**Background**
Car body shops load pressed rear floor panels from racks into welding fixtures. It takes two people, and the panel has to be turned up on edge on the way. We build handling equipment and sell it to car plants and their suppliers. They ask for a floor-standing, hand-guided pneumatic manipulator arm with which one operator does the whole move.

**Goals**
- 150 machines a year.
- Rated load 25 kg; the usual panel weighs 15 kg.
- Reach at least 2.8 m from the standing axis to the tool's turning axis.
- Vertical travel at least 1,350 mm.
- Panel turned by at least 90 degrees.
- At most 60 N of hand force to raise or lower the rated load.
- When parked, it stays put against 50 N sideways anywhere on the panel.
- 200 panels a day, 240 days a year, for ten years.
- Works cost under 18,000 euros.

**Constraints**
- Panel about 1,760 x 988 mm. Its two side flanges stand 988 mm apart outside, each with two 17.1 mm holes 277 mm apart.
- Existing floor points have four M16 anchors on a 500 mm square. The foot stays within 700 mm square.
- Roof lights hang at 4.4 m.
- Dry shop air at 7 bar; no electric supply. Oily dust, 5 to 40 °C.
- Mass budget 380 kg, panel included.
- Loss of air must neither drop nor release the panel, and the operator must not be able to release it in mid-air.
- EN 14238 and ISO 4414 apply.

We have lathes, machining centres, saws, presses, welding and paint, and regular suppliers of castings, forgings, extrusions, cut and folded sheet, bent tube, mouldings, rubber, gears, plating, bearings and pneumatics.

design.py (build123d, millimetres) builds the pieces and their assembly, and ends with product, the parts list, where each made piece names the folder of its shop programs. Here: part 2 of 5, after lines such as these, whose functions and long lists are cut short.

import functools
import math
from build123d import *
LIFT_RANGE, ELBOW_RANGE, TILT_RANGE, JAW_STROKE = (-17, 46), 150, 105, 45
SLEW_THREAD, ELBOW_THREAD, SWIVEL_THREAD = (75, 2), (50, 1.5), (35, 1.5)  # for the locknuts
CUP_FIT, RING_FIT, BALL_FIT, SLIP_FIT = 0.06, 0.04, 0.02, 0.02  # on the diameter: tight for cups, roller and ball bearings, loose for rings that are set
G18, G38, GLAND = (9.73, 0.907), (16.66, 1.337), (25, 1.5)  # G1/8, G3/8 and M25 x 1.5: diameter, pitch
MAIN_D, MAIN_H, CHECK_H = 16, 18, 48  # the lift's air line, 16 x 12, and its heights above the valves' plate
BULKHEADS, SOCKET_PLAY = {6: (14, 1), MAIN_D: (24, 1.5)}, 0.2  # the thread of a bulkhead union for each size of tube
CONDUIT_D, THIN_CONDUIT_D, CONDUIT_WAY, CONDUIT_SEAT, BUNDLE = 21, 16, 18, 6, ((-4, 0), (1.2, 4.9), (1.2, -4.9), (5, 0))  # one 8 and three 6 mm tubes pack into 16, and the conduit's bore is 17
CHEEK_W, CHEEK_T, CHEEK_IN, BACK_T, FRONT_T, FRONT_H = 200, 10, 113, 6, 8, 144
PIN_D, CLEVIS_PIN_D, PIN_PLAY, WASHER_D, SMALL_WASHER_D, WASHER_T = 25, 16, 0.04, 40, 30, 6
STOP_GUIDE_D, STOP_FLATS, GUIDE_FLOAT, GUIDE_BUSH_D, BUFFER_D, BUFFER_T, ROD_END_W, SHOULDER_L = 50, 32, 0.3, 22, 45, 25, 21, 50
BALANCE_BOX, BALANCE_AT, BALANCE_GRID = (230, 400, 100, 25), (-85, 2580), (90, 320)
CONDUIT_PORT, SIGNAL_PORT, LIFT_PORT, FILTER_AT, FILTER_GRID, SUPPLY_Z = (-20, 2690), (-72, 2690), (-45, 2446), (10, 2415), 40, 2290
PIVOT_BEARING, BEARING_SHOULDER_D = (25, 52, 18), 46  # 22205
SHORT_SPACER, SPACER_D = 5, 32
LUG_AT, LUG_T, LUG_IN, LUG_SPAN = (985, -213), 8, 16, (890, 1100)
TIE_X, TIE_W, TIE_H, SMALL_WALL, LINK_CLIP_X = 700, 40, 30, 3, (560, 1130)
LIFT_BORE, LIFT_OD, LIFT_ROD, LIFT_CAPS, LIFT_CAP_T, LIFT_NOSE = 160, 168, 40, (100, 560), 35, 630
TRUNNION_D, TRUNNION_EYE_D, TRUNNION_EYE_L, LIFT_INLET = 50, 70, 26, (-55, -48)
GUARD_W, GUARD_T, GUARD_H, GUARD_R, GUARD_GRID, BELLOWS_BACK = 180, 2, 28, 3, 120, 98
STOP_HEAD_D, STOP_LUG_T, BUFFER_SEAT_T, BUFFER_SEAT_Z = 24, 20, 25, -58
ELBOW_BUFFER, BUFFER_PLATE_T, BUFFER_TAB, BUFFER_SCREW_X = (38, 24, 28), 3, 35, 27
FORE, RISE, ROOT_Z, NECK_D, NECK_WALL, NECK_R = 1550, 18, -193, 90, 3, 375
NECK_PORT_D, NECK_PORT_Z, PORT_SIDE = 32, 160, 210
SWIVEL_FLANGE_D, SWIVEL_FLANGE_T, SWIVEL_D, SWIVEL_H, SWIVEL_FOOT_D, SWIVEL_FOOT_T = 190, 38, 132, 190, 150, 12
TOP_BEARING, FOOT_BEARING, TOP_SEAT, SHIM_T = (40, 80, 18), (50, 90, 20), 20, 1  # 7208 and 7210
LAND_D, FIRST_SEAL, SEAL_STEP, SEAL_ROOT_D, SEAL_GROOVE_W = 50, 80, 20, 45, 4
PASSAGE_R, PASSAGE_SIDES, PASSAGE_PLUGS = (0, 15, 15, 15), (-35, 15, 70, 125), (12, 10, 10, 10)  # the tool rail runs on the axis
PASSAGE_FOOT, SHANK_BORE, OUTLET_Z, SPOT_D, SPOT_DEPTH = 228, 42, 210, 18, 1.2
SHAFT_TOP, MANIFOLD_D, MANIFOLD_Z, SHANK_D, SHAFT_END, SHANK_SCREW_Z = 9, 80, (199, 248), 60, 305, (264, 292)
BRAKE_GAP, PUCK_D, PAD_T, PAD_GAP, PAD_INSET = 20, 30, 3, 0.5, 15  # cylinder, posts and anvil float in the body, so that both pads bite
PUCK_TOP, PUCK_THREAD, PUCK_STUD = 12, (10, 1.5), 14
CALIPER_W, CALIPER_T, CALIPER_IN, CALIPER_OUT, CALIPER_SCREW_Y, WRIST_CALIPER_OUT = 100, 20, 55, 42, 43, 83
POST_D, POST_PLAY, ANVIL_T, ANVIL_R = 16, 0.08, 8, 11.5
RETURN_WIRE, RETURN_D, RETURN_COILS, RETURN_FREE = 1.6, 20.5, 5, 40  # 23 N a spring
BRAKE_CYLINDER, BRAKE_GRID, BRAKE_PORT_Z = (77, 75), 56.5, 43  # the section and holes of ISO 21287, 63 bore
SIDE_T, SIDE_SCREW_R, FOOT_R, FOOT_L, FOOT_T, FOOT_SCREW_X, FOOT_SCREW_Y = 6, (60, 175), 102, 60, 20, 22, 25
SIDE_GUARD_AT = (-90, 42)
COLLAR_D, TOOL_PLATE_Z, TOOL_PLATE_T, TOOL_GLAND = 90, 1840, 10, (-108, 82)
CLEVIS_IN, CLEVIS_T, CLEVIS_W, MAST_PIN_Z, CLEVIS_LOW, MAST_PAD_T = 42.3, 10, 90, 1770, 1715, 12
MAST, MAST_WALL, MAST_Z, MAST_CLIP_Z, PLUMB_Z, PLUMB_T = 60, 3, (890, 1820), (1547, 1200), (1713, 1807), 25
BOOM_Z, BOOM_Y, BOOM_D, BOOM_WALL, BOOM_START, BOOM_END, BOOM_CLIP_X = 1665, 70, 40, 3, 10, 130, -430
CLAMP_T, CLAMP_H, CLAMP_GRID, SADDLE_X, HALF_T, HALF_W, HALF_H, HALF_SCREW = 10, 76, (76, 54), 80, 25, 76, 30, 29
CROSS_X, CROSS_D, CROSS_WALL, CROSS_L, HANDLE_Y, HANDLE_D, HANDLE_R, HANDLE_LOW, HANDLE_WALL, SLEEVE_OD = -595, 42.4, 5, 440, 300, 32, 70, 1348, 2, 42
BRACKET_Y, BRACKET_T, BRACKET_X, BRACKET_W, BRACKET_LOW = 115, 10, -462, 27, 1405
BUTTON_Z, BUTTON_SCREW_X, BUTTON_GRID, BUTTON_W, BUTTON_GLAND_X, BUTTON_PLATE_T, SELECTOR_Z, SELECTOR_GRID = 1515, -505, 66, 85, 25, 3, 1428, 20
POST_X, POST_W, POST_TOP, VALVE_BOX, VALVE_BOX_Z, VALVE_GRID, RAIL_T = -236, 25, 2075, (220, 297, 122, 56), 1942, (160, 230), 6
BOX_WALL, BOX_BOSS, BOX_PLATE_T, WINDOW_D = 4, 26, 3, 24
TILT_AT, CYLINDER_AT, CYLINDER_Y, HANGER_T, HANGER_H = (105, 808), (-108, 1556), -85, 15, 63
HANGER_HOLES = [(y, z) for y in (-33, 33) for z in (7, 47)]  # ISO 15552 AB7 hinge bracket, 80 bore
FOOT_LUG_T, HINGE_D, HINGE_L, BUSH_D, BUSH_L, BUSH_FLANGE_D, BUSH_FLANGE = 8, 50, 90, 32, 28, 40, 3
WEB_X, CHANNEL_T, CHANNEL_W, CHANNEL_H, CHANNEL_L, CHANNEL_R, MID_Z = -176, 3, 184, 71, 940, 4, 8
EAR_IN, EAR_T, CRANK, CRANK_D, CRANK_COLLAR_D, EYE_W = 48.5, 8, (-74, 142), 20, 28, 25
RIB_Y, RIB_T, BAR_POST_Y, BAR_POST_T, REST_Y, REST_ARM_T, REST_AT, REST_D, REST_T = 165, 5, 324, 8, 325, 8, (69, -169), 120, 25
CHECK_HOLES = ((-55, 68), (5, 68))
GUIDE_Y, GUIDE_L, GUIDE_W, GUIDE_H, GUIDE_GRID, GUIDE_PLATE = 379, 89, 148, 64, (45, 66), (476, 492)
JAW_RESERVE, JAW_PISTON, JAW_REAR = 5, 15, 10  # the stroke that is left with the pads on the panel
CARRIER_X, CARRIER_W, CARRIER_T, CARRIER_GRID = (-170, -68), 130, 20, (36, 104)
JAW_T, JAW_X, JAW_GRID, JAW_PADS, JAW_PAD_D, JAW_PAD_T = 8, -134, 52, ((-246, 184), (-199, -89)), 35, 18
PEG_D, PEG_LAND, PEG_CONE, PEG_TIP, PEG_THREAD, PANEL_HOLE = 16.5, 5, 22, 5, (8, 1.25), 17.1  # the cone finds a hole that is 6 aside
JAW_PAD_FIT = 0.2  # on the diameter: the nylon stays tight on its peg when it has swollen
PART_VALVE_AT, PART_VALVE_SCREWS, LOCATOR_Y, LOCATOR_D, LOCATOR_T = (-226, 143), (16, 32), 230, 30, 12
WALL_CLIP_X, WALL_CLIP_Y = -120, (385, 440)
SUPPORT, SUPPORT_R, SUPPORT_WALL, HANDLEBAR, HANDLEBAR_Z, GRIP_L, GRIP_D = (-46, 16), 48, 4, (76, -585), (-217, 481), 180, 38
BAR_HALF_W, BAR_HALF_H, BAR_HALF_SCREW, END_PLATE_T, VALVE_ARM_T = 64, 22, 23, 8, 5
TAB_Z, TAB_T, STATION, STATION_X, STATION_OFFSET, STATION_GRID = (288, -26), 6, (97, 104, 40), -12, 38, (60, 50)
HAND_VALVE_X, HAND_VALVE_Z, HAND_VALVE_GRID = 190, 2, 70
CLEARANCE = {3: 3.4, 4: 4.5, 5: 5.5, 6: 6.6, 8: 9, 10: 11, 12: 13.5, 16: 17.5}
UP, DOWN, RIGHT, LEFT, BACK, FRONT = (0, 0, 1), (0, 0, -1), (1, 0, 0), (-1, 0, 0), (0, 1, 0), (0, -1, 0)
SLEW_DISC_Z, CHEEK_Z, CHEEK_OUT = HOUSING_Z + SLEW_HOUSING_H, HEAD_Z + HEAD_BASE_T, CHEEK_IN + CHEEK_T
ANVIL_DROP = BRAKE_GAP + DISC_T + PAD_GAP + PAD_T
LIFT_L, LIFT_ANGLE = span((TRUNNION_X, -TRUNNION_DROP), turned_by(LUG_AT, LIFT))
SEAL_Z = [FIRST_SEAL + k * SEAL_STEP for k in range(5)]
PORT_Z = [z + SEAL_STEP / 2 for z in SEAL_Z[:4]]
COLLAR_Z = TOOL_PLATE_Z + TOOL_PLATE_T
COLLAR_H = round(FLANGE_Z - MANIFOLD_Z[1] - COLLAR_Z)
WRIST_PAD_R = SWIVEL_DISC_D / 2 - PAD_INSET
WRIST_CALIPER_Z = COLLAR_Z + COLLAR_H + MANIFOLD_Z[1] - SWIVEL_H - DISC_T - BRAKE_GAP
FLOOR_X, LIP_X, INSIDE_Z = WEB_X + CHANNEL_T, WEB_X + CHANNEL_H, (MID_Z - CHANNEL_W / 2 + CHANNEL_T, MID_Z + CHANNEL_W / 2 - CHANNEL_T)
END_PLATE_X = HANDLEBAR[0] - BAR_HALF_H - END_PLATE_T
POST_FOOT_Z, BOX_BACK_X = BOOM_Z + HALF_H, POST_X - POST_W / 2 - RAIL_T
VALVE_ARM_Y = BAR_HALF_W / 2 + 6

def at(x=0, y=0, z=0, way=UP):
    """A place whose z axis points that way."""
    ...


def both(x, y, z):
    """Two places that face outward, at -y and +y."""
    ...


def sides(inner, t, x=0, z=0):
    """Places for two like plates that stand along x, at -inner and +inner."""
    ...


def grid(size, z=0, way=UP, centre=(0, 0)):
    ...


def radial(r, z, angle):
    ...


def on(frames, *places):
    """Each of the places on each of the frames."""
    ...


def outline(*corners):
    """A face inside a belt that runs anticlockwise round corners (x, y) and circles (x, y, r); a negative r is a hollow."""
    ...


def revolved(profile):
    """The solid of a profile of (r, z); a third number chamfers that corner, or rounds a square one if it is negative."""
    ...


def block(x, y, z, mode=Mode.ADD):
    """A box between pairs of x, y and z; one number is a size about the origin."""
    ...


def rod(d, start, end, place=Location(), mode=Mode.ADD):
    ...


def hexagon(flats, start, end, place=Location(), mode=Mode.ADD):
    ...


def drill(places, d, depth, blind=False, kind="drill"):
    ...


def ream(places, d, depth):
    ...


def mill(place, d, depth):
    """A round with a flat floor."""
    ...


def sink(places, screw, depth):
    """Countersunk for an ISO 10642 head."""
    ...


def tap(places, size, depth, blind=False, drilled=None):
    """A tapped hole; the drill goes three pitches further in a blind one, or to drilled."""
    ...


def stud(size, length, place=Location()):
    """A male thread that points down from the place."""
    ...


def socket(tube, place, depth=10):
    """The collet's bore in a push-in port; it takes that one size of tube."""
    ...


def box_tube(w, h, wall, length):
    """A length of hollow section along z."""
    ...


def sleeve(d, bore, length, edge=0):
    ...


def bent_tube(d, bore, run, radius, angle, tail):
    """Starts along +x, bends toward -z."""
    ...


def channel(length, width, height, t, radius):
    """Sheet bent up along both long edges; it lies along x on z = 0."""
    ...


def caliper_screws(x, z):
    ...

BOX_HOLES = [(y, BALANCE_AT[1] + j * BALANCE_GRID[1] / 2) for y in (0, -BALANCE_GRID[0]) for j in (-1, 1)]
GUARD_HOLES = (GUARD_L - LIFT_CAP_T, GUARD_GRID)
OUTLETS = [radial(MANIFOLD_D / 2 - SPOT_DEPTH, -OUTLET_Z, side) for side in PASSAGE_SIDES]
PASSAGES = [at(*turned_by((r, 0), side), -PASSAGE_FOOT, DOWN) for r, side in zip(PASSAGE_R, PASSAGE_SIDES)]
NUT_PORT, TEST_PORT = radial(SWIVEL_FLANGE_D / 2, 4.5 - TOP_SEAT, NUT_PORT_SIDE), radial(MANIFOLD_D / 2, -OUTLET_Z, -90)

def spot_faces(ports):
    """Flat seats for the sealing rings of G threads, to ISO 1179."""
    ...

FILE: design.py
def make_swivel_shaft():
    crest, seat, shank, w = SWIVEL_THREAD[0] / 2, (TOP_BEARING[0] - SLIP_FIT) / 2, SHANK_D / 2 - 0.03, SEAL_GROOVE_W / 2
    land, top, foot = LAND_D / 2 - 0.02, -TOP_SEAT - TOP_BEARING[2] - SHIM_T, (FOOT_BEARING[0] + BALL_FIT) / 2
    grooves = [p for z in sorted(SEAL_Z + PORT_Z) for p in ((land, w - z), (SEAL_ROOT_D / 2, w - z), (SEAL_ROOT_D / 2, -w - z), (land, -w - z))]
    with BuildPart() as part:
        add(revolved([(0, -SHAFT_TOP), (crest, -SHAFT_TOP, 1), (crest, -TOP_SEAT - 1), (crest - 1.2, -TOP_SEAT - 1), (crest - 1.2, -TOP_SEAT - 5), (seat, -TOP_SEAT - 5, 0.5),
                      (seat, top), (land, top, 1.5), *grooves, (land, FOOT_BEARING[2] - SWIVEL_H + 2), (foot, FOOT_BEARING[2] - SWIVEL_H + 1), (foot, -SWIVEL_H),
                      (30, -SWIVEL_H), (30, -MANIFOLD_Z[0]), (MANIFOLD_D / 2, -MANIFOLD_Z[0], 1), (MANIFOLD_D / 2, -MANIFOLD_Z[1], 0.5), (shank, -MANIFOLD_Z[1]), (shank, -SHAFT_END, 1), (0, -SHAFT_END)]))
        mill(at(z=-SHAFT_END, way=DOWN), SHANK_BORE, SHAFT_END - PASSAGE_FOOT)  # brings the drill near enough to the highest groove
        spot_faces(OUTLETS)
        for passage, outlet, plug, r, side, z in zip(PASSAGES, OUTLETS, PASSAGE_PLUGS, PASSAGE_R, PASSAGE_SIDES, PORT_Z):
            tap([passage], plug, plug + 1, blind=True, drilled=PASSAGE_FOOT - z)
            drill([radial(SEAL_ROOT_D / 2, -z, side)], 3.5, SEAL_ROOT_D / 2 - r, blind=True)
            tap([outlet], G18, 11, blind=True, drilled=MANIFOLD_D / 2 - r - 3)
        tap([TEST_PORT], 8, 13, blind=True, drilled=MANIFOLD_D / 2 - 2)  # for a gauge on the tool rail
        tap([radial(SHANK_D / 2, -z, side) for z in SHANK_SCREW_Z for side in (90, 270)], 10, (SHANK_D - SHANK_BORE) / 2 + 1)
    return part.part


# ================================================================ brakes
POSTS = [at(BRAKE_GRID / 2, side * BRAKE_GRID / 2, 0, DOWN) for side in (-1, 1)]


def caliper_body(out):
    with BuildPart() as part:
        block((-CALIPER_IN, out), CALIPER_W, (0, CALIPER_T))
        drill([at(z=CALIPER_T)], PUCK_D + 0.5, CALIPER_T)
        ream(POSTS, POST_D, CALIPER_T)
    return part.part


def make_caliper_body():
    with BuildPart() as part:
        add(caliper_body(CALIPER_OUT))
        drill(caliper_screws(CALIPER_OUT, CALIPER_T / 2), CLEARANCE[8], CALIPER_IN + CALIPER_OUT)
    return part.part


def make_wrist_caliper_body():
    with BuildPart() as part:
        add(caliper_body(WRIST_CALIPER_OUT))
        tap([p for r in SIDE_SCREW_R for p in both(r - WRIST_PAD_R, CALIPER_W / 2, CALIPER_T / 2)], 6, 12, blind=True)
    return part.part


def make_caliper_post():
    with BuildPart() as part:
        add(sleeve(POST_D - POST_PLAY, CLEARANCE[8], CALIPER_T + ANVIL_DROP, 0.3))
    return part.part


def make_return_spring():
    with BuildPart() as part:
        add(sleeve(RETURN_D, RETURN_D - 2 * RETURN_WIRE, ANVIL_DROP))
    return part.part


def make_caliper_anvil():
    half = BRAKE_GRID / 2
    with BuildPart() as part:
        extrude(outline((half, -half, ANVIL_R), (half, half, ANVIL_R), (0, 0, PUCK_D / 2 + 2)), ANVIL_T)
        sink([at(half, side * half, ANVIL_T) for side in (-1, 1)], 8, ANVIL_T)
    return part.part


PUCK_FACE = PAD_GAP - BRAKE_GAP + PAD_T


def make_brake_puck():
    r, neck, tip = PUCK_THREAD[0] / 2, PUCK_TOP + 3.5, PUCK_TOP + PUCK_STUD
    with BuildPart() as part:
        add(revolved([(0, PUCK_FACE), (PUCK_D / 2, PUCK_FACE, 0.3), (PUCK_D / 2, PUCK_TOP, 0.5), (r - 1.2, PUCK_TOP), (r - 1.2, neck), (r, neck), (r, tip, 1), (0, tip)]))
    return part.part


SIDE_SCREWS = [(-r, WRIST_CALIPER_Z - CALIPER_T / 2 - COLLAR_Z) for r in SIDE_SCREW_R] + [(side * FOOT_SCREW_X - FOOT_R, FOOT_T / 2) for side in (-1, 1)]


def make_caliper_side():
    top, out = WRIST_CALIPER_Z - COLLAR_Z + 2, -WRIST_PAD_R - WRIST_CALIPER_OUT
    with BuildPart() as part:
        extrude(outline((-139, 0), (-64, 0), (-64, 70), (-50, 100), (-50, top), (out, top), (out, top - 28)), SIDE_T)
        drill([at(x, z, SIDE_T) for x, z in SIDE_SCREWS], CLEARANCE[6], SIDE_T)
        tap([at(*SIDE_GUARD_AT, SIDE_T)], 6, SIDE_T)  # this screw's tip stands beside the floating cylinder, against a knock
    return part.part


def make_caliper_foot():
    with BuildPart() as part:
        block(FOOT_L, CALIPER_W, (0, FOOT_T))
        tap([p for side in (-1, 1) for p in both(side * FOOT_SCREW_X, CALIPER_W / 2, FOOT_T / 2)], 6, 12, blind=True)
        tap([at(0, side * FOOT_SCREW_Y, 0, DOWN) for side in (-1, 1)], 8, FOOT_T)
    return part.part


# ================================================================ tool fork and mast
COLLAR_SCREWS = [radial(COLLAR_D / 2, COLLAR_H + MANIFOLD_Z[1] - z, side) for z in SHANK_SCREW_Z for side in (90, 270)]


def make_tool_collar():
    with BuildPart() as part:
        add(revolved([(SHANK_D / 2, 0), (COLLAR_D / 2, 0), (COLLAR_D / 2, COLLAR_H, 2), (SHANK_D / 2, COLLAR_H, 1)]))
        sink(COLLAR_SCREWS, 10, (COLLAR_D - SHANK_D) / 2 + 1)
    return part.part


def make_tool_plate():
    with BuildPart() as part:
        with BuildSketch():
            add(outline((-133, -50, 10), (58, -50, 10), (78, -30, 10), (78, 30, 10), (58, 50, 10), (-45, 70, -10), (-80, 96, 10), (-133, 96, 10)))
            Circle(15, mode=Mode.SUBTRACT)  # vent
        extrude(amount=TOOL_PLATE_T)
        drill([at(-FOOT_R, s * FOOT_SCREW_Y, TOOL_PLATE_T) for s in (-1, 1)], CLEARANCE[8], TOOL_PLATE_T)
        tap([at(*TOOL_GLAND, TOOL_PLATE_T)], GLAND, TOOL_PLATE_T)
    return part.part


def make_tool_clevis():
    w, top, low = CLEVIS_W / 2, TOOL_PLATE_Z - MAST_PIN_Z, CLEVIS_LOW - MAST_PIN_Z
    with BuildPart() as part:
        extrude(outline((w, top), (-w, top), (12 - w, low + 12, 12), (w - 12, low + 12, 12)), CLEVIS_T)
        ream([at(z=CLEVIS_T)], PIN_D, CLEVIS_T)
    return part.part


MAST_CLIPS = [at(10, -MAST / 2, MAST_CLIP_Z[0], FRONT), at(10, MAST / 2, MAST_CLIP_Z[1], BACK)]


def make_mast():
    with BuildPart() as part:
        add(box_tube(MAST, MAST, MAST_WALL, MAST_Z[1] - MAST_Z[0]))
        ream([at(MAST / 2, 0, MAST_PIN_Z - MAST_Z[0], RIGHT)], PIN_D, MAST)
        tap(on(Pos(0, 0, -MAST_Z[0]), *MAST_CLIPS), 3, MAST_WALL)
    return part.part


def make_mast_pad():
    with BuildPart() as part:
        with BuildSketch():
            RectangleRounded(44, 80, 8)
        extrude(amount=MAST_PAD_T)
        ream([at(z=MAST_PAD_T)], PIN_D, MAST_PAD_T)
    return part.part


def make_plumb_block():
    with BuildPart() as part:
        block(50, PLUMB_Z, (0, PLUMB_T))
        tap([at(0, PLUMB_Z[1], PLUMB_T / 2, BACK)], 10, 24, blind=True)
    return part.part


def make_hanger_plate():
    with BuildPart() as part:
        block((CYLINDER_Y - 45, MAST / 2 - 8), (-8, 68), (0, HANGER_T))
        tap([at(CYLINDER_Y + y, z, HANGER_T) for y, z in HANGER_HOLES], 10, HANGER_T)
    return part.part


def make_foot_lug():
    with BuildPart() as part:
        with BuildSketch():
            add(outline((24, MAST_Z[0] + 110), (-24, MAST_Z[0] + 110), (-24, MAST_Z[0] + 8), (*TILT_AT, 40)))
            with Locations(TILT_AT):
                Circle(HINGE_D / 2 + 0.2, mode=Mode.SUBTRACT)
        extrude(amount=FOOT_LUG_T)
    return part.part


def make_hinge_boss():
    with BuildPart() as part:
        add(Pos(0, 0, -HINGE_L / 2) * sleeve(HINGE_D, BUSH_D, HINGE_L, 1))
    return part.part


def make_hinge_bush():
    r, bore = BUSH_D / 2 + 0.02, PIN_D / 2 + 0.02
    with BuildPart() as part:
        add(revolved([(bore, -BUSH_L, 0.5), (r, -BUSH_L, 0.5), (r, 0), (BUSH_FLANGE_D / 2, 0), (BUSH_FLANGE_D / 2, BUSH_FLANGE, 0.3), (bore, BUSH_FLANGE, 0.5)]))
    return part.part


# ================================================================ boom and upper handles
def make_mast_clamp():
    with BuildPart() as part:
        with BuildSketch():
            RectangleRounded(CLAMP_GRID[0] + 20, CLAMP_H, 6)
        extrude(amount=CLAMP_T)
        drill(grid(CLAMP_GRID, CLAMP_T), CLEARANCE[8], CLAMP_T)
    return part.part


def make_boom_saddle():
    with BuildPart() as part:
        with BuildSketch():
            RectangleRounded(2 * SADDLE_X + 44, CLAMP_H + 4, 6)
        extrude(amount=CLAMP_T)
        tap(grid(CLAMP_GRID, CLAMP_T), 8, CLAMP_T)
        drill(grid((2 * SADDLE_X, 2 * HALF_SCREW), CLAMP_T), CLEARANCE[8], CLAMP_T)
    return part.part


def clamp_half(d, width, height, screw_x, screw, tapped):
    """Half of a split clamp; the tube's axis is z, and a slit of 2 stays between two halves."""
    screws = [at(s * screw_x, height, HALF_T / 2, BACK) for s in (-1, 1)]
    with BuildPart() as part:
        with BuildSketch():
            add(outline((-width / 2, 1), (width / 2, 1), (width / 2, height), (-width / 2, height)))
            Circle(d / 2, mode=Mode.SUBTRACT)
        extrude(amount=HALF_T)
        if tapped:
            tap(screws, screw, height - 1)
        else:
            drill(screws, CLEARANCE[screw], height - 1)
    return part.part


def make_boom_seat():
    return clamp_half(BOOM_D, HALF_W, HALF_H, HALF_SCREW, 8, True)


def make_boom_cap():
    return clamp_half(BOOM_D, HALF_W, HALF_H, HALF_SCREW, 8, False)


def make_boom():
    with BuildPart() as part:
        add(at(BOOM_START, way=RIGHT) * sleeve(BOOM_D, BOOM_D - 2 * BOOM_WALL, BOOM_END - CROSS_X - BOOM_START))
        mill(at(0, -BOOM_D, 0, FRONT), CROSS_D, 2 * BOOM_D)
        tap([at(BOOM_CLIP_X - CROSS_X, -BOOM_D / 2, 0, FRONT)], 3, BOOM_WALL + 0.5)
    return part.part


def make_cross_tube():
    with BuildPart() as part:
        add(Pos(0, 0, -CROSS_L / 2) * sleeve(CROSS_D, CROSS_D - 2 * CROSS_WALL, CROSS_L))
    return part.part


HANDLE_RUN, HANDLE_DROP = 65, BOOM_Z - HANDLE_R - HANDLE_LOW


def make_handle():
    with BuildPart() as part:
        add(bent_tube(HANDLE_D, HANDLE_D - 2 * HANDLE_WALL, HANDLE_RUN, HANDLE_R, 90, HANDLE_DROP))
    return part.part


def make_button_bracket():
    x, w, low = BRACKET_X - CROSS_X, BRACKET_W / 2, BRACKET_LOW - BOOM_Z
    with BuildPart() as part:
        with BuildSketch():
            add(outline((0, w + 2), (0, -w - 2), (x - w - 8, -w - 10, -8), (x - w, low), (x + w, low), (x + w - 4, w - 2, 4)))
            Circle(CROSS_D / 2, mode=Mode.SUBTRACT)
        extrude(amount=BRACKET_T)
        drill([at(x, BUTTON_Z - BOOM_Z + s * BUTTON_GRID / 2, BRACKET_T) for s in (-1, 1)], CLEARANCE[5], BRACKET_T)
        drill([at(x + w, SELECTOR_Z - BOOM_Z + s * SELECTOR_GRID / 2, BRACKET_T / 2, RIGHT) for s in (-1, 1)], CLEARANCE[5], BRACKET_W)
    return part.part


def make_button_plate():
    with BuildPart() as part:
        with BuildSketch():
            with Locations((28, 0)):
                RectangleRounded(86, 98, 5)
        extrude(amount=BUTTON_PLATE_T)
        drill([at(0, s * BUTTON_GRID / 2, BUTTON_PLATE_T) for s in (-1, 1)], CLEARANCE[5], BUTTON_PLATE_T)
    return part.part


def make_post_foot():
    with BuildPart() as part:
        with BuildSketch():
            RectangleRounded(40, HALF_W + 6, 5)
        extrude(amount=CLAMP_T)
        drill([at(0, s * HALF_SCREW, CLAMP_T) for s in (-1, 1)], CLEARANCE[8], CLAMP_T)
    return part.part


def make_box_post():
    with BuildPart() as part:
        add(box_tube(POST_W, POST_W, SMALL_WALL, POST_TOP - POST_FOOT_Z - CLAMP_T))
    return part.part


def make_box_rail():
    with BuildPart() as part:
        with BuildSketch():
            RectangleRounded(VALVE_GRID[0] + 30, 30, 5)
        extrude(amount=RAIL_T)
        tap([at(s * VALVE_GRID[0] / 2, 0, RAIL_T) for s in (-1, 1)], 6, RAIL_T)
    return part.part


# Where the valves stand on the plates inside the two boxes
VALVE_SCREW_GAP = 30
MAIN_X, RESERVOIR_X, SIDE_X, REGULATOR_X, RELAY_Y, BLOCKING_Y, RESERVOIR_Y = BALANCE_AT[0] - LIFT_PORT[0], 68, -86, 10, 50, -96, 78
BALANCE_VALVES = {"Check valve": (RESERVOIR_X, -80), "Reservoir": (RESERVOIR_X, RESERVOIR_Y), "Relay valve": (MAIN_X, RELAY_Y), "Lowering valve": (MAIN_X, -28), "Blocking valve": (MAIN_X, BLOCKING_Y),
                  "Empty regulator": (REGULATOR_X, -60), "Load regulator": (REGULATOR_X, -124), "Set-down sensor": (SIDE_X, -10), "Shuttle valve": (SIDE_X, -64), "Dump valve": (SIDE_X, -112),
                  "Brake tee": (MAIN_X, 143), "Supply sensor": (MAIN_X, 174)}
TOOL_VALVES = {"Grip valve": (0, 108), "Brake valve": (35, 58), "Threshold sensor": (-68, 62), "Release interlock": (-48, 10), "Supply block": (41, 8), "Control block": (0, -42), "Grip regulator": (-75, -54)}
BALANCE_BOSSES = [(BALANCE_AT[0] - y, z - BALANCE_AT[1]) for y, z in BOX_HOLES]
VALVE_BOSSES = [(i * VALVE_GRID[0] / 2, j * VALVE_GRID[1] / 2) for i in (-1, 1) for j in (-1, 1)]


def valve_screws(valves, z=0, way=UP):
    return [at(x + s * VALVE_SCREW_GAP / 2, y, z, way) for x, y in valves.values() for s in (-1, 1)]


def valve_plate(box, bosses, valves, windows):
    with BuildPart() as part:
        with BuildSketch():
            Rectangle(box[0] - 16, box[1] - 16)
            with GridLocations(box[0] - 16, box[1] - 16, 2, 2):
                RectangleRounded(36, 36, 4, mode=Mode.SUBTRACT)
            for window in windows:
                with Locations(window):
                    Circle(WINDOW_D / 2, mode=Mode.SUBTRACT)
        extrude(amount=BOX_PLATE_T)
        drill([at(x, y, BOX_PLATE_T) for x, y in bosses], CLEARANCE[6], BOX_PLATE_T)
        drill(valve_screws(valves, BOX_PLATE_T), CLEARANCE[5], BOX_PLATE_T)
    return part.part


BALANCE_PORTS = [(BALANCE_AT[0] - y, z - BALANCE_AT[1]) for y, z in (CONDUIT_PORT, LIFT_PORT, (-CHEEK_OUT - 35, FILTER_AT[1]), SIGNAL_PORT)]
SWIVEL_BRAKE_PORT = (BOOM_Y, WRIST_CALIPER_Z - CALIPER_T - BRAKE_PORT_Z - VALVE_BOX_Z)


def make_balance_plate():
    return valve_plate(BALANCE_BOX, BALANCE_BOSSES, BALANCE_VALVES, BALANCE_PORTS)


def make_valve_plate():
    return valve_plate(VALVE_BOX, VALVE_BOSSES, TOOL_VALVES, [SWIVEL_BRAKE_PORT])


# ================================================================ clamp frame
GUIDE_SCREWS = grid(GUIDE_GRID, centre=(GUIDE_Y + GUIDE_L / 2, 0), way=DOWN)
WALL_CLIPS = [at(side * y, CHANNEL_W / 2, WALL_CLIP_X - WEB_X, BACK) for side in (-1, 1) for y in WALL_CLIP_Y]


def make_frame_channel():
    with BuildPart() as part:
        add(channel(CHANNEL_L, CHANNEL_W, CHANNEL_H, CHANNEL_T, CHANNEL_R))
        drill(on([Location(), Rot(0, 0, 180)], *GUIDE_SCREWS), CLEARANCE[8], CHANNEL_T)
        drill([at(side * LOCATOR_Y, 0, 0, DOWN) for side in (-1, 1)], CLEARANCE[6], CHANNEL_T)
        tap(WALL_CLIPS, 5, CHANNEL_T)
    return part.part


def in_channel():
    """The corners of a rib that fills the channel, from its upper lip round to its lower."""
    low, high = INSIDE_Z
    return (LIP_X + 2, high), (FLOOR_X + 8, high), (FLOOR_X, high - 8), (FLOOR_X, low + 8), (FLOOR_X + 8, low), (LIP_X + 2, low)


def make_frame_ear():
    with BuildPart() as part:
        with BuildSketch():
            add(outline(*in_channel(), (0, 0, 38), (*CRANK, 28)))
            with Locations((-105, MID_Z)):
                Circle(40, mode=Mode.SUBTRACT)  # lightens it
        extrude(amount=EAR_T)
        ream([at(z=EAR_T)], PIN_D, EAR_T)
        ream([at(*CRANK, EAR_T)], CRANK_D, EAR_T)
    return part.part


CRANK_COLLAR = -CYLINDER_Y - EYE_W / 2 - EAR_IN - EAR_T - 0.1


def make_crank_pin():
    r, tip = CRANK_D / 2, CRANK_COLLAR + EYE_W + 0.2
    with BuildPart() as part:
        add(revolved([(0, -EAR_T), (r - 0.02, -EAR_T, 1), (r - 0.02, 0), (CRANK_COLLAR_D / 2, 0), (CRANK_COLLAR_D / 2, CRANK_COLLAR, 0.5), (r - 0.03, CRANK_COLLAR), (r - 0.03, tip, 0.5), (0, tip)]))
        tap([at(z=tip)], 8, 22, blind=True)
    return part.part


def make_frame_rib():
    with BuildPart() as part:
        with BuildSketch():
            add(outline(*in_channel(), (SUPPORT[0], SUPPORT[1] - 8, 36), (15, 60, 10), (15, INSIDE_Z[1] - 14, 10)))
            Circle(22, mode=Mode.SUBTRACT)  # lets the tilt pin through
            with Locations(SUPPORT):
                Circle(HANDLE_D / 2 + 0.2, mode=Mode.SUBTRACT)
        extrude(amount=RIB_T)
        drill([at(x, z, RIB_T) for x, z in CHECK_HOLES], CLEARANCE[6], RIB_T)
    return part.part


def make_bar_post():
    with BuildPart() as part:
        with BuildSketch():
            add(outline((FLOOR_X, SUPPORT[1] + 40), (FLOOR_X, SUPPORT[1] - 40), (*SUPPORT, 30)))
            with Locations(SUPPORT):
                Circle(HANDLE_D / 2 + 0.2, mode=Mode.SUBTRACT)
        extrude(amount=BAR_POST_T)
    return part.part


def make_rest_arm():
    with BuildPart() as part:
        extrude(outline((FLOOR_X, 0), *in_channel()[3:], (*REST_AT, 40), (-70, -10)), REST_ARM_T)
        tap([at(*REST_AT, REST_ARM_T)], 8, REST_ARM_T)
    return part.part

def make_rest_pad():
    with BuildPart() as part:
        add(revolved([(CLEARANCE[8] / 2, 0), (REST_D / 2, 0, 3), (REST_D / 2, REST_T, 3), (CLEARANCE[8] / 2, REST_T)]))
    return part.part


SUPPORT_RUN, SUPPORT_TAIL = -HANDLEBAR[1] - SUPPORT_R - RIB_Y + 10, END_PLATE_X - SUPPORT[0] - SUPPORT_R


def make_support_tube():
    with BuildPart() as part:
        add(bent_tube(HANDLE_D, HANDLE_D - 2 * SUPPORT_WALL, SUPPORT_RUN, SUPPORT_R, 90, SUPPORT_TAIL))
    return part.part


BAR_SCREWS = (2 * BAR_HALF_SCREW, HALF_T)


def make_end_plate():
    with BuildPart() as part:
        block(2 * VALVE_ARM_Y, 2 * HALF_T, (0, END_PLATE_T))
        drill(grid(BAR_SCREWS, END_PLATE_T), CLEARANCE[6], END_PLATE_T)
    return part.part


def make_bar_seat():
    return clamp_half(HANDLE_D, BAR_HALF_W, BAR_HALF_H, BAR_HALF_SCREW, 6, True)


def make_bar_cap():
    return clamp_half(HANDLE_D, BAR_HALF_W, BAR_HALF_H, BAR_HALF_SCREW, 6, False)


def make_handlebar():
    with BuildPart() as part:
        add(sleeve(HANDLE_D, HANDLE_D - 2 * SMALL_WALL, HANDLEBAR_Z[1] - HANDLEBAR_Z[0]))
    return part.part


def make_station_tab():
    x, (w, h) = STATION_X - HANDLEBAR[0], STATION_GRID
    with BuildPart() as part:
        extrude(outline((10, -14), (10, 14), (x + w / 2 + 20, 22, -8), (x + w / 2 + 6, STATION_OFFSET + h / 2 + 6, 6), (x - w / 2 - 6, STATION_OFFSET + h / 2 + 6, 6), (x - w / 2 - 6, -8, 6)), TAB_T)
        drill([at(x, STATION_OFFSET, TAB_T)], 24, TAB_T)
        drill(grid(STATION_GRID, TAB_T, centre=(x, STATION_OFFSET)), CLEARANCE[5], TAB_T)
    return part.part


def make_valve_arm():
    z, end = SUPPORT[1], HAND_VALVE_X + HAND_VALVE_GRID / 2
    with BuildPart() as part:
        extrude(outline((END_PLATE_X, z + HALF_T - 4), (END_PLATE_X, z - HALF_T + 4), (end, HAND_VALVE_Z, 15)), VALVE_ARM_T)
        drill([at(HAND_VALVE_X + s * HAND_VALVE_GRID / 2, HAND_VALVE_Z, VALVE_ARM_T) for s in (-1, 1)], CLEARANCE[5], VALVE_ARM_T)
    return part.part


CARRIER_MID = FLOOR_X + GUIDE_H / 2
CARRIER_EDGE = [at(CARRIER_X[1], side * JAW_GRID / 2, CARRIER_T / 2, RIGHT) for side in (-1, 1)]


def make_jaw_carrier():
    with BuildPart() as part:
        block(CARRIER_X, CARRIER_W, (0, CARRIER_T))
        sink(grid(CARRIER_GRID, CARRIER_T, centre=(CARRIER_MID, 0)), 8, CARRIER_T)
        tap(grid((JAW_GRID, JAW_GRID), CARRIER_T, centre=(JAW_X, 0)) + [at(JAW_X, 0, CARRIER_T)], 8, CARRIER_T)
        tap(CARRIER_EDGE, 8, 12, blind=True)  # for other jaws, plugged
    return part.part


def make_jaw():
    with BuildPart() as part:
        with BuildSketch():
            add(outline((-101, -70, 6), (-101, 88, 6), (-259, 197, 23), (-186, 74, -10), (-186, -42, -10), (-209, -92, 21)))
            with Locations((JAW_X, MID_Z - 4)):
                with GridLocations(JAW_GRID, JAW_GRID, 2, 2):
                    SlotOverall(24, 9, rotation=90, mode=Mode.SUBTRACT)
                SlotOverall(24, 9, rotation=90, mode=Mode.SUBTRACT)
        extrude(amount=JAW_T)
        tap([at(x, z, JAW_T) for x, z in JAW_PADS], PEG_THREAD, JAW_T)
        tap([at(PART_VALVE_AT[0] + x, PART_VALVE_AT[1], JAW_T) for x in PART_VALVE_SCREWS], 4, JAW_T)
    return part.part


def make_jaw_pad():
    with BuildPart() as part:
        add(sleeve(JAW_PAD_D, PEG_D - JAW_PAD_FIT, JAW_PAD_T, 1))
    return part.part


def make_jaw_peg():
    r, crest, land = PEG_D / 2, PEG_THREAD[0] / 2, JAW_PAD_T + PEG_LAND
    with BuildPart() as part:
        add(revolved([(0, -JAW_T), (crest, -JAW_T, 0.8), (crest, -3), (crest - 0.9, -3), (crest - 0.9, 0), (r, 0, 0.3), (r, land), (PEG_TIP / 2, land + PEG_CONE), (0, land + PEG_CONE)]))
        drill([at(r, 0, JAW_PAD_T / 2, RIGHT)], 5, PEG_D)  # for a tommy bar; the pad covers it
    return part.part


def make_locator():
    """The tool is set down on the panel by these two and the rest pad, which brings the pegs before their holes."""
    with BuildPart() as part:
        add(revolved([(0, 0), (LOCATOR_D / 2, 0, 0.5), (LOCATOR_D / 2, LOCATOR_T, 3), (0, LOCATOR_T)]))
        tap([at(way=DOWN)], 6, LOCATOR_T)
    return part.part


# ================================================================ standard parts
KEY = {4: 3, 5: 4, 6: 5, 8: 6, 10: 8, 12: 10, 16: 14}
FLATS = {10: 16, 12: 18, 16: 24}
STRETCH = 0.025  # by which rubber grips


def shank(d, length):
    return [(0, -length), (d / 2, -length, 0.6)]


def cap_screw(d, length):
    head = {4: 7, 5: 8.5, 6: 10, 8: 13, 10: 16, 12: 18, 16: STOP_HEAD_D}[d]
    with BuildPart() as part:
        add(revolved([*shank(d, length), (d / 2, 0), (head / 2, 0), (head / 2, d, d / 10), (0, d)]))
        hexagon(KEY[d], 0.45 * d, d, mode=Mode.SUBTRACT)
    return part.part


def button_screw(d, length):
    r, h = {5: 9.5, 6: 10.5, 8: 14}[d] / 2, 0.55 * d
    with BuildPart() as part:
        add(revolved([*shank(d, length), (d / 2, 0), (r, 0), (r, 0.15 * h), (0.9 * r, 0.45 * h), (0.7 * r, 0.8 * h), (0.45 * r, h), (0, h)]))
        hexagon({5: 3, 6: 4, 8: 5}[d], 0.4 * h, h, mode=Mode.SUBTRACT)
    return part.part


def sunk_screw(d, length):
    with BuildPart() as part:
        add(revolved([*shank(d, length), (d / 2, -0.62 * d), (1.12 * d, 0), (0, 0)]))
        hexagon({3: 2, 6: 4, 8: 5, 10: 6}[d], -0.44 * d, 0, mode=Mode.SUBTRACT)
    return part.part


def set_screw(d, length):
    with BuildPart() as part:
        add(studding(d, length))
        hexagon(d / 2, -0.39 * length, 0, mode=Mode.SUBTRACT)
    return part.part


def hex_bolt(d, length):
    with BuildPart() as part:
        add(revolved([*shank(d, length), (d / 2, 0), (0, 0)]))
        hexagon(FLATS[d], 0, {10: 6.4, 12: 7.5, 16: 10}[d])
    return part.part


def nut(d, height):
    with BuildPart() as part:
        hexagon(FLATS[d], 0, height)
        rod(d, 0, height, mode=Mode.SUBTRACT)
    return part.part


def studding(d, length):
    return revolved([*shank(d, length), (d / 2, 0), (0, 0)])


def dowel(d, length):
    return revolved([(0, 0), (d / 2, 0, 0.8), (d / 2, length, 0.8), (0, length)])


def o_ring(bore, cord):
    return Solid.make_torus((bore + cord) / 2, cord / 2)


def make_shoulder_screw():
    with BuildPart() as part:
        add(revolved([(0, -SHOULDER_L), (7.98, -SHOULDER_L, 0.5), (7.98, 0), (12, 0), (12, 11, 1), (0, 11)]))
        stud(12, 18, at(z=-SHOULDER_L))
        hexagon(8, 5, 11, mode=Mode.SUBTRACT)
    return part.part


def taper_race(size):
    bore, outside = size[:2]
    return 0.2 * bore + 0.3 * outside, 0.06 * bore + 0.44 * outside


def taper_cup(size):
    """Its back, which bears on the housing's shoulder, is z = 0."""
    small, large = taper_race(size)
    return revolved([(small, 0), (size[1] / 2, 0, 1), (size[1] / 2, size[3], 0.5), (large, size[3])])


def taper_cone(size):
    """Cone and rollers; its back is at the bearing's width."""
    (small, large), (bore, _, width, cup) = taper_race(size), size
    return revolved([(bore / 2, 0.5, 0.5), (small - 0.03 + (large - small) * 0.5 / cup, 0.5), (large - 0.03, cup), (large - 4, width - 2), (small - 3, width), (bore / 2, width, 1.5)])


def inner_ring(size):
    bore, outside, width = size
    return sleeve(0.7 * bore + 0.3 * outside, bore, width, 0.6)


def outer_ring(size):
    """With the rolling elements and their seals, which lie back from the faces."""
    bore, outside, width = size
    inner, land = 0.35 * bore + 0.15 * outside + 0.03, 0.125 * bore + 0.375 * outside
    return revolved([(inner, 0.7), (land, 0.7), (land, 0), (outside / 2, 0, 0.6), (outside / 2, width, 0.6), (land, width), (land, width - 0.7), (inner, width - 0.7)])


def roller_ring(size, inner):
    """A ring of a spherical roller bearing. The inner one has a rib between the two rows of rollers, which takes the side load."""
    bore, outside, width = size
    play = 0 if inner else 0.04
    with BuildPart() as part:
        add(inner_ring(size) if inner else outer_ring(size))
        add(Pos(0, 0, width / 2 - 1.5 - play) * sleeve((bore + outside) / 2 + 2 * play, bore + 2, 3 + 2 * play), mode=Mode.ADD if inner else Mode.SUBTRACT)
    return part.part


def lip_seal(size):
    r, out, w = size[0] / 2, size[1] / 2, size[2]
    return revolved([(out, 0, 0.5), (out, w, 0.5), (r + 1.5, w), (r, 4), (r, 3), (r + 3, 2), (r + 3.5, w - 2.5), (out - 2, w - 2.5), (out - 2, 0)])


def locknut(thread, outside, width):
    with BuildPart() as part:
        add(revolved([(0, 0), (outside / 2, 0, 2), (outside / 2, width, 1), (0, width)]))
        tap([at(z=width)], thread, width)
        with PolarLocations(outside / 2, 4):
            Box(6, 7, 3 * width, mode=Mode.SUBTRACT)
        hexagon(2.5, -2, 0, radial(outside / 2, width / 2, 45), Mode.SUBTRACT)  # the grub screw that locks it
    return part.part


def tube_plug(d, bore):
    r = (1 + STRETCH) * bore / 2
    return revolved([(0, -14), (r, -14, 1.5), (r, 0), (d / 2, 0), (d / 2, 4, 1.5), (0, 4)])


def make_elbow_buffer():
    """A solid block, bonded between a back plate with a tab and a striking plate that spreads the blow."""
    w, h, t = ELBOW_BUFFER
    with BuildPart() as part:
        block((-w / 2, BUFFER_TAB), h, (0, BUFFER_PLATE_T))
        block(w - 1, h - 1, (0, t))
        block(w, h, (t - BUFFER_PLATE_T, t))
        drill([at(BUFFER_SCREW_X, 0, BUFFER_PLATE_T)], CLEARANCE[6], BUFFER_PLATE_T)
    return part.part


def make_brake_pad():
    return revolved([(0, 0), (PUCK_D / 2, 0), (PUCK_D / 2, PAD_T, 0.5), (0, PAD_T)])


def make_grip():
    bore = (1 - STRETCH) * HANDLE_D / 2
    return revolved([(0, -4), (GRIP_D / 2, -4, 2), (GRIP_D / 2, GRIP_L - 4, 1), (bore, GRIP_L - 4), (bore, 0), (0, 0)])


def make_grommet():
    """Along z from the gooseneck's axis; its rim lies on the tube."""
    with BuildPart() as part:
        rod(NECK_PORT_D + 6, 30, 50)
        rod(NECK_D + 0.1, -30, 30, at(way=FRONT), Mode.SUBTRACT)
        rod((1 + STRETCH) * NECK_PORT_D, 37, 50)
        rod(NECK_D + 4, -30, 30, at(way=FRONT), Mode.INTERSECT)
        rod(NECK_PORT_D - 5, 30, 50, mode=Mode.SUBTRACT)
    return part.part


def make_plate_grommet():
    r = (1 + STRETCH) * WINDOW_D / 2
    return revolved([(10, -5), (r, -5, 1), (r, 0), (r + 2.5, 0), (r + 2.5, 2, 0.5), (10, 2, 0.5)])


def make_handle_sleeve():
    return bent_tube(SLEEVE_OD, HANDLE_D + 0.1, 7, HANDLE_R, 90, HANDLE_DROP + 3)


# ================================================================ fittings
def push_fitting(thread, flats, length, tube):
    with BuildPart() as part:
        stud(thread, 7)
        hexagon(flats, 0, length * 0.45)
        rod(flats - 1, 0, length)
        socket(tube, at(z=length), length - 3)
        rod(tube - 2.5, -7, 3, mode=Mode.SUBTRACT)
    return part.part


PORT_ELBOW_WAY = at(z=15, way=RIGHT)


def port_elbow(tube):
    with BuildPart() as part:
        stud(G18, 7)
        hexagon(14, 0, 6)
        rod(13, 6, 22)
        rod(13, 0, 20, PORT_ELBOW_WAY)
        rod(5.7, -7, 18, mode=Mode.SUBTRACT)
        socket(tube, PORT_ELBOW_WAY * Pos(0, 0, 20), 14)
        rod(tube - 2.5, 0, 6, PORT_ELBOW_WAY, Mode.SUBTRACT)
    return part.part


BULKHEAD_IN, BULKHEAD_OUT = 20, 16


def bulkhead(size):
    """The threaded body that goes through a wall, with a collet at its inner end."""
    with BuildPart() as part:
        stud(BULKHEADS[size], BULKHEAD_IN)
        hexagon(BULKHEADS[size][0] + 4, 0, 6)
        socket(size, at(z=-BULKHEAD_IN, way=DOWN), 14)
        rod(size - 2, -BULKHEAD_IN, 6, mode=Mode.SUBTRACT)
    return part.part


def bulkhead_union(size):
    with BuildPart() as part:
        add(bulkhead(size))
        rod(size + 6, 6, BULKHEAD_OUT)
        socket(size, at(z=BULKHEAD_OUT), 14)
    return part.part


def make_silencer():
    with BuildPart() as part:
        add(bulkhead(MAIN_D))
        add(revolved([(10, 6), (13.5, 6), (13.5, 66, 2), (0, 66), (0, 62), (10, 62)]))
    return part.part


def make_bleed_valve():
    with BuildPart() as part:
        add(bulkhead(6))
        rod(13, 6, 20)
        rod(20, 20, 30)
    return part.part


def make_breather():
    with BuildPart() as part:
        stud(G38, 8)
        hexagon(20, 0, 5)
        add(revolved([(0, 5), (9, 5), (7, 16, 1), (0, 16)]))
        rod(11, -8, 13, mode=Mode.SUBTRACT)
    return part.part


SHUT_OFF_PORT = at(0, -26, 38, FRONT)


def make_shut_off_valve():
    """Drawn open; turned shut, it vents the machine's side and takes a padlock."""
    with BuildPart() as part:
        stud(G38, 11)
        hexagon(24, 0, 12)
        rod(28, 12, 54)
        rod(24, -46, 0, SHUT_OFF_PORT)
        block(16, (20, 23), (28, 110))
        rod(7, 19, 24, at(z=66, way=BACK), Mode.SUBTRACT)
        rod(10, -11, 43, mode=Mode.SUBTRACT)
        rod(9, -26, 0, SHUT_OFF_PORT, Mode.SUBTRACT)
        tap([SHUT_OFF_PORT], G38, 11)
    return part.part


BANJO_WAY, BANJO_PILOTS = at(z=18, way=RIGHT), [at(0, 19, z, BACK) for z in (8, 21)]


def make_flow_regulator():
    """A banjo with a piloted check in it and its needle on top. One small port taps its hose, the other opens its check."""
    with BuildPart() as part:
        stud(G38, 9)
        rod(22, 0, 28)
        hexagon(13, 28, 33)
        rod(6, 33, 40)
        rod(13, 40, 46)
        rod(14, 0, 32, BANJO_WAY)
        socket(8, BANJO_WAY * Pos(0, 0, 32), 16)
        for port in BANJO_PILOTS:
            rod(9, -12, 0, port)
            socket(4, port)
    return part.part


def gland(conduit, way):
    """The conduit ends on a shoulder in its socket, and only the tubes pass through the thread."""
    with BuildPart() as part:
        stud(GLAND, 8)
        hexagon(30, 0, 6)
        add(revolved([(0, 6), (14, 6), (14, 12), (16, 12), (16, 30, 2), (0, 30)]))
        rod(way, -8, 30, mode=Mode.SUBTRACT)
        rod(conduit + 0.1, CONDUIT_SEAT, 30, mode=Mode.SUBTRACT)
    return part.part


def make_elbow_gland():
    """Its branch points along +x, 24 above the face."""
    branch = at(z=24, way=RIGHT)
    with BuildPart() as part:
        stud(GLAND, 8)
        add(revolved([(0, 0), (17, 0), (17, 42, 7), (0, 42)]))
        rod(29, 0, 45, branch)
        rod(35, 45, 80, branch)
        rod(CONDUIT_WAY, -8, 33, mode=Mode.SUBTRACT)
        rod(CONDUIT_D + 0.1, 20, 80, branch, Mode.SUBTRACT)
        rod(CONDUIT_WAY - 0.5, 0, 20, branch, Mode.SUBTRACT)
    return part.part


CLIP_AXIS, CLIP_SEAT = 17, 5


def conduit_clip(conduit):
    """The conduit runs along y."""
    with BuildPart() as part:
        block(conduit + 9, 26, (0, 30))
        rod(conduit + 0.1, -13, 13, at(z=CLIP_AXIS, way=FRONT), Mode.SUBTRACT)
        rod(8, CLIP_SEAT, 30, mode=Mode.SUBTRACT)
        sink([at(z=CLIP_SEAT)], 3, CLIP_SEAT)
    return part.part


TUBE_CLIP_WAYS = [at(0, side * 9, 3.2, RIGHT) for side in (-1, 1)]


def make_tube_clip():
    with BuildPart() as part:
        block(10, 18, (0, 1))
        for way in TUBE_CLIP_WAYS:
            rod(6.4, -5, 5, way)
            rod(4.1, -5, 5, way, Mode.SUBTRACT)
        rod(CLEARANCE[5], 0, 1, mode=Mode.SUBTRACT)
    return part.part


SLEEVE_HOSE_D, TIE_L = 14, 26


def hose_tie(d, count):
    """A band round hoses that lie side by side along x."""
    with BuildPart() as part:
        for size, mode in ((d + 5, Mode.ADD), (d + 0.1, Mode.SUBTRACT)):
            for k in range(count):
                rod(size, -TIE_L / 2, TIE_L / 2, Pos(k * d), mode)
    return part.part


TUBE_TIE_AT, TUBE_TIE_L, TUBE_TIE_R, TIE_SIDES = (95, 0, 102), 18, 3.5, (210, 90, 330)


def make_tube_tie():
    """A sleeve round the three signal tubes."""
    return Pos(0, 0, -TUBE_TIE_L / 2) * sleeve(2 * TUBE_TIE_R + 9, 2 * TUBE_TIE_R + 6.1, TUBE_TIE_L, 0.4)


def make_union_stem():
    with BuildPart() as part:
        stud(G38, 11)
        hexagon(24, 0, 12)
        add(revolved([(0, 12), (9, 12), (9, 34), (12, 34), (12, 42), (0, 42)]))
        rod(9, -11, 42, mode=Mode.SUBTRACT)
    return part.part


UNION_WAY = at(z=50, way=RIGHT)


def make_union_body():
    with BuildPart() as part:
        add(revolved([(9.03, 12.1), (20, 12.1, 1), (20, 63, 3), (0, 63), (0, 57), (6.2, 57), (6.2, 42.1), (12.05, 42.1), (12.05, 33.9), (9.03, 33.9)]))
        rod(18, 15, 38, UNION_WAY)
        rod(12 + SOCKET_PLAY, 18, 38, UNION_WAY, Mode.SUBTRACT)
        rod(9, 0, 18, UNION_WAY, Mode.SUBTRACT)
    return part.part


def make_rod_end():
    """M16 female; the shank points along -x."""
    with BuildPart() as part:
        rod(42, -7.5, 7.5, at(way=FRONT))
        rod(24, -ROD_END_W / 2, ROD_END_W / 2, at(way=FRONT))
        block((-30, -15), 15, (-11, 11))
        rod(22, 26, 64, at(way=LEFT))
        rod(16.04, -11, 11, at(way=FRONT), Mode.SUBTRACT)
        tap([at(-64, way=LEFT)], 16, 30, blind=True)
    return part.part


# ================================================================ cylinders
LIFT_INLET_WAY = at(LIFT_CAPS[0], *LIFT_INLET, LEFT)
TRUNNION_ENDS = both(0, CHEEK_IN - SHORT_SPACER, 0)


def make_lift_barrel():
    """Along x from the trunnion, whose two eyes take the same bearings as the links."""
    (rear, front), half, axis = LIFT_CAPS, CHEEK_IN - SHORT_SPACER, at(way=RIGHT)
    with BuildPart() as part:
        rod(TRUNNION_D, -half, half, at(way=FRONT))
        block((0, rear), 70, 44)
        rod(LIFT_OD, rear, front, axis)
        for x in (rear, front - LIFT_CAP_T):
            rod(LIFT_OD + 4, x, x + LIFT_CAP_T, axis)
            block((x, x + LIFT_CAP_T), LIFT_OD, (-LIFT_OD / 2 - 4, 22))
        for side in (-1, 1):
            hexagon(17, 0, 8, at(front, side * 70, -72, RIGHT))  # the nuts on the front cap
        rod(64, front, LIFT_NOSE - 22, axis)
        rod(50, front, LIFT_NOSE, axis)
        rod(MAIN_D + 8, 0, 22, LIFT_INLET_WAY)  # G3/4 port with its fitting
        rod(LIFT_BORE, rear + LIFT_CAP_T, front - LIFT_CAP_T, axis, Mode.SUBTRACT)
        rod(LIFT_ROD + 0.08, front - LIFT_CAP_T, LIFT_NOSE, axis, Mode.SUBTRACT)
        rod(MAIN_D + SOCKET_PLAY, -LIFT_CAP_T, 22, LIFT_INLET_WAY, Mode.SUBTRACT)
        for end in TRUNNION_ENDS:
            rod(TRUNNION_EYE_D, -TRUNNION_EYE_L, 0, end)
            add(end * revolved([(0, 0), (PIVOT_BEARING[1] / 2 + 0.5, 0), ((PIVOT_BEARING[1] - RING_FIT) / 2, -0.5), ((PIVOT_BEARING[1] - RING_FIT) / 2, -PIVOT_BEARING[2]),
                                (BEARING_SHOULDER_D / 2, -PIVOT_BEARING[2]), (BEARING_SHOULDER_D / 2, -PIVOT_BEARING[2] - 2), (0, -PIVOT_BEARING[2] - 2)]), mode=Mode.SUBTRACT)
        rod(PIN_D + 2, -half, half, at(way=FRONT), Mode.SUBTRACT)
        tap(grid(GUARD_HOLES, -LIFT_OD / 2 - 4, DOWN, ((rear + front) / 2, 0)), 6, 14, blind=True)
    return part.part


ROD_THREAD, EYE_SHANK = (24, 2), 94


def make_lift_rod():
    """Back along x from the eye's pin."""
    axis = at(way=LEFT)
    with BuildPart() as part:
        stud(ROD_THREAD, 42, axis * Pos(0, 0, EYE_SHANK))
        rod(LIFT_ROD, EYE_SHANK, 730, axis)
        rod(LIFT_BORE - 0.1, 728, 768, axis)
    return part.part


def make_lift_eye():
    axis = at(way=LEFT)
    with BuildPart() as part:
        rod(60, -11, 11, at(way=FRONT))
        rod(34, -15.5, 15.5, at(way=FRONT))
        add(axis * revolved([(0, 22), (10, 22), (16, 36), (16, 78), (0, 78)]))
        hexagon(36, 76, EYE_SHANK, axis)
        rod(PIN_D + 0.03, -LUG_IN, LUG_IN, at(way=FRONT), Mode.SUBTRACT)
        tap([axis * Pos(0, 0, EYE_SHANK)], ROD_THREAD, 48)
    return part.part


BELLOWS_L = round(LIFT_L - BELLOWS_BACK - LIFT_NOSE + 20)


def make_bellows():
    folds = [(27 + 7 * (k % 2), 22 + k * (BELLOWS_L - 44) / 40) for k in range(41)]
    nose, neck = (1 - STRETCH) * 25, (1 - STRETCH) * LIFT_ROD / 2
    return revolved([(nose, 0), (28, 0), (28, 20), *folds, (23, BELLOWS_L - 18), (23, BELLOWS_L), (neck, BELLOWS_L), (neck, BELLOWS_L - 18), *[(r - 2, z) for r, z in folds[::-1]], (nose, 20)])


# ISO 15552, 80 bore: clevis (FL), body without stroke (L8) and rod's stand-out (WH); with spacer plate, stroke, stop tube, extension, nut and eye they make the 656 from pin to pin.
TILT_CLEVIS, TILT_BODY, TILT_STAND_OUT = 36, 128, 46
TILT_SPACER, TILT_STROKE, TILT_STOP_TUBE, TILT_EXTENSION, TILT_NUT, TILT_EYE = 20, 253, 70, 16, 10, 77
TILT_FLANGE, TILT_CAP, TILT_PISTON, TILT_PORT_IN = 14, 46, 36, 26
TILT_BACK = TILT_CLEVIS + TILT_SPACER
TILT_REAR, TILT_FRONT = TILT_BACK + TILT_CAP, TILT_BACK + TILT_BODY + TILT_STROKE + TILT_STOP_TUBE
TILT_PORTS, TILT_CLOSED = (TILT_BACK + TILT_PORT_IN, TILT_FRONT - TILT_PORT_IN), TILT_FRONT + TILT_STAND_OUT + TILT_EXTENSION + TILT_NUT + TILT_EYE


def make_tilt_barrel():
    """ISO 15552, 80 bore, with its rear clevis; along x from the clevis pin. Its own ends stop the tilt, short of dead centre."""
    axis = at(way=RIGHT)
    with BuildPart() as part:
        for x, length, size, corner in ((TILT_CLEVIS - TILT_FLANGE, TILT_FLANGE, 94, 12), (TILT_CLEVIS, TILT_SPACER, 92, 12), (TILT_BACK, TILT_CAP, 94, 7),
                                        (TILT_REAR, TILT_FRONT - TILT_CAP - TILT_REAR, 88, 16), (TILT_FRONT - TILT_CAP, TILT_CAP, 94, 7)):
            with BuildSketch(Plane.YZ.offset(x)):
                RectangleRounded(size, size, corner)
                if length > 100:
                    for turn in (0, 90):
                        for offset in (-20, 20):
                            with Locations(Rot(0, 0, turn) * Pos(offset, 44), Rot(0, 0, turn) * Pos(offset, -44)):
                                Rectangle(5, 5, mode=Mode.SUBTRACT)  # sensor grooves
            extrude(amount=length)
        for place in sides(25, 20):
            extrude(place * outline((0, 0, 20), (26, -28), (26, 28)), 20)
        for side in (-1, 1):
            block((TILT_BACK + 7, TILT_REAR - 7), (side * 45.5, side * 48), 50, Mode.SUBTRACT)
        rod(45, TILT_FRONT, TILT_FRONT + 32, axis)
        rod(80, TILT_REAR, TILT_REAR + TILT_PISTON + TILT_STROKE, axis, Mode.SUBTRACT)
        rod(25.06, TILT_REAR, TILT_FRONT + 32, axis, Mode.SUBTRACT)
        rod(16.03, -50, 50, at(way=FRONT), Mode.SUBTRACT)
        tap([at(x, 0, -47, DOWN) for x in TILT_PORTS], G38, 12, blind=True)
    return part.part


def make_tilt_rod():
    axis, back = at(way=LEFT), TILT_CLOSED - TILT_REAR
    with BuildPart() as part:
        rod(50, -9, 9, at(way=FRONT))
        rod(30, -EYE_W / 2, EYE_W / 2, at(way=FRONT))
        add(axis * revolved([(0, 20), (8, 20), (13.5, 48), (13.5, TILT_EYE), (0, TILT_EYE)]))
        hexagon(30, TILT_EYE, TILT_EYE + TILT_NUT, axis)
        rod(25, TILT_EYE + TILT_NUT, back, axis)
        rod(79.9, back - TILT_PISTON, back, axis)
        rod(CRANK_D + 0.02, -EYE_W, EYE_W, at(way=FRONT), Mode.SUBTRACT)
    return part.part


def make_hinge_bracket():
    with BuildPart() as part:
        block(86, (-4, 58), (0, 12))
        extrude(at(-24.9, way=RIGHT) * outline((-4, 10), (58, 10), (0, HANGER_H, 16)), 49.8)
        rod(16.03, -30, 30, at(z=HANGER_H, way=RIGHT), Mode.SUBTRACT)
        drill([at(y, z, 12) for y, z in HANGER_HOLES], CLEARANCE[10], 12)
    return part.part


BRAKE_CHAMBERS = ((10, 30), (42, 62))


def make_brake_barrel():
    """Air under its two pistons holds the brake off, against disc springs in the rear cap."""
    size, height = BRAKE_CYLINDER
    port = at(size / 2 + 16, 0, BRAKE_PORT_Z, RIGHT)
    with BuildPart() as part:
        with BuildSketch():
            RectangleRounded(size, size, 10)
        extrude(amount=height)
        rod(13, -16, 0, port)
        for chamber in BRAKE_CHAMBERS:
            rod(63, *chamber, mode=Mode.SUBTRACT)
        rod(16.06, 0, BRAKE_CHAMBERS[1][0], mode=Mode.SUBTRACT)
        socket(6, port, 26)
        tap(grid((BRAKE_GRID, BRAKE_GRID), way=DOWN), 8, 18, blind=True)
    return part.part


def make_brake_piston():
    with BuildPart() as part:
        rod(16, PUCK_TOP - CALIPER_T, BRAKE_CHAMBERS[1][1] - 1)
        for _, top in BRAKE_CHAMBERS:
            rod(62.9, top - 12, top - 0.1)
        tap([at(z=PUCK_TOP - CALIPER_T, way=DOWN)], PUCK_THREAD, 17, blind=True)
    return part.part


GUIDE_RODS, JAW_PORTS = (-55, 55), [at(GUIDE_Y + x, -45, GUIDE_H + 14) for x in (14, 60)]


def make_jaw_barrel():
    """A guided cylinder, 50 bore; it lies on z = 0 and pushes along +x."""
    end, mid = GUIDE_Y + GUIDE_L, GUIDE_H / 2
    with BuildPart() as part:
        block((GUIDE_Y, end), GUIDE_W, (0, GUIDE_H))
        rod(50, GUIDE_Y + JAW_REAR, GUIDE_Y + JAW_REAR + JAW_RESERVE + JAW_PISTON + JAW_STROKE, at(z=mid, way=RIGHT), Mode.SUBTRACT)
        rod(20.06, end - 15, end, at(z=mid, way=RIGHT), Mode.SUBTRACT)
        for y in GUIDE_RODS:
            rod(20.06, GUIDE_Y, end, at(0, y, mid, RIGHT), Mode.SUBTRACT)
        for port in JAW_PORTS:
            rod(14, -14, 0, port)
            socket(6, port)
        tap(GUIDE_SCREWS, 8, 16, blind=True)
    return part.part
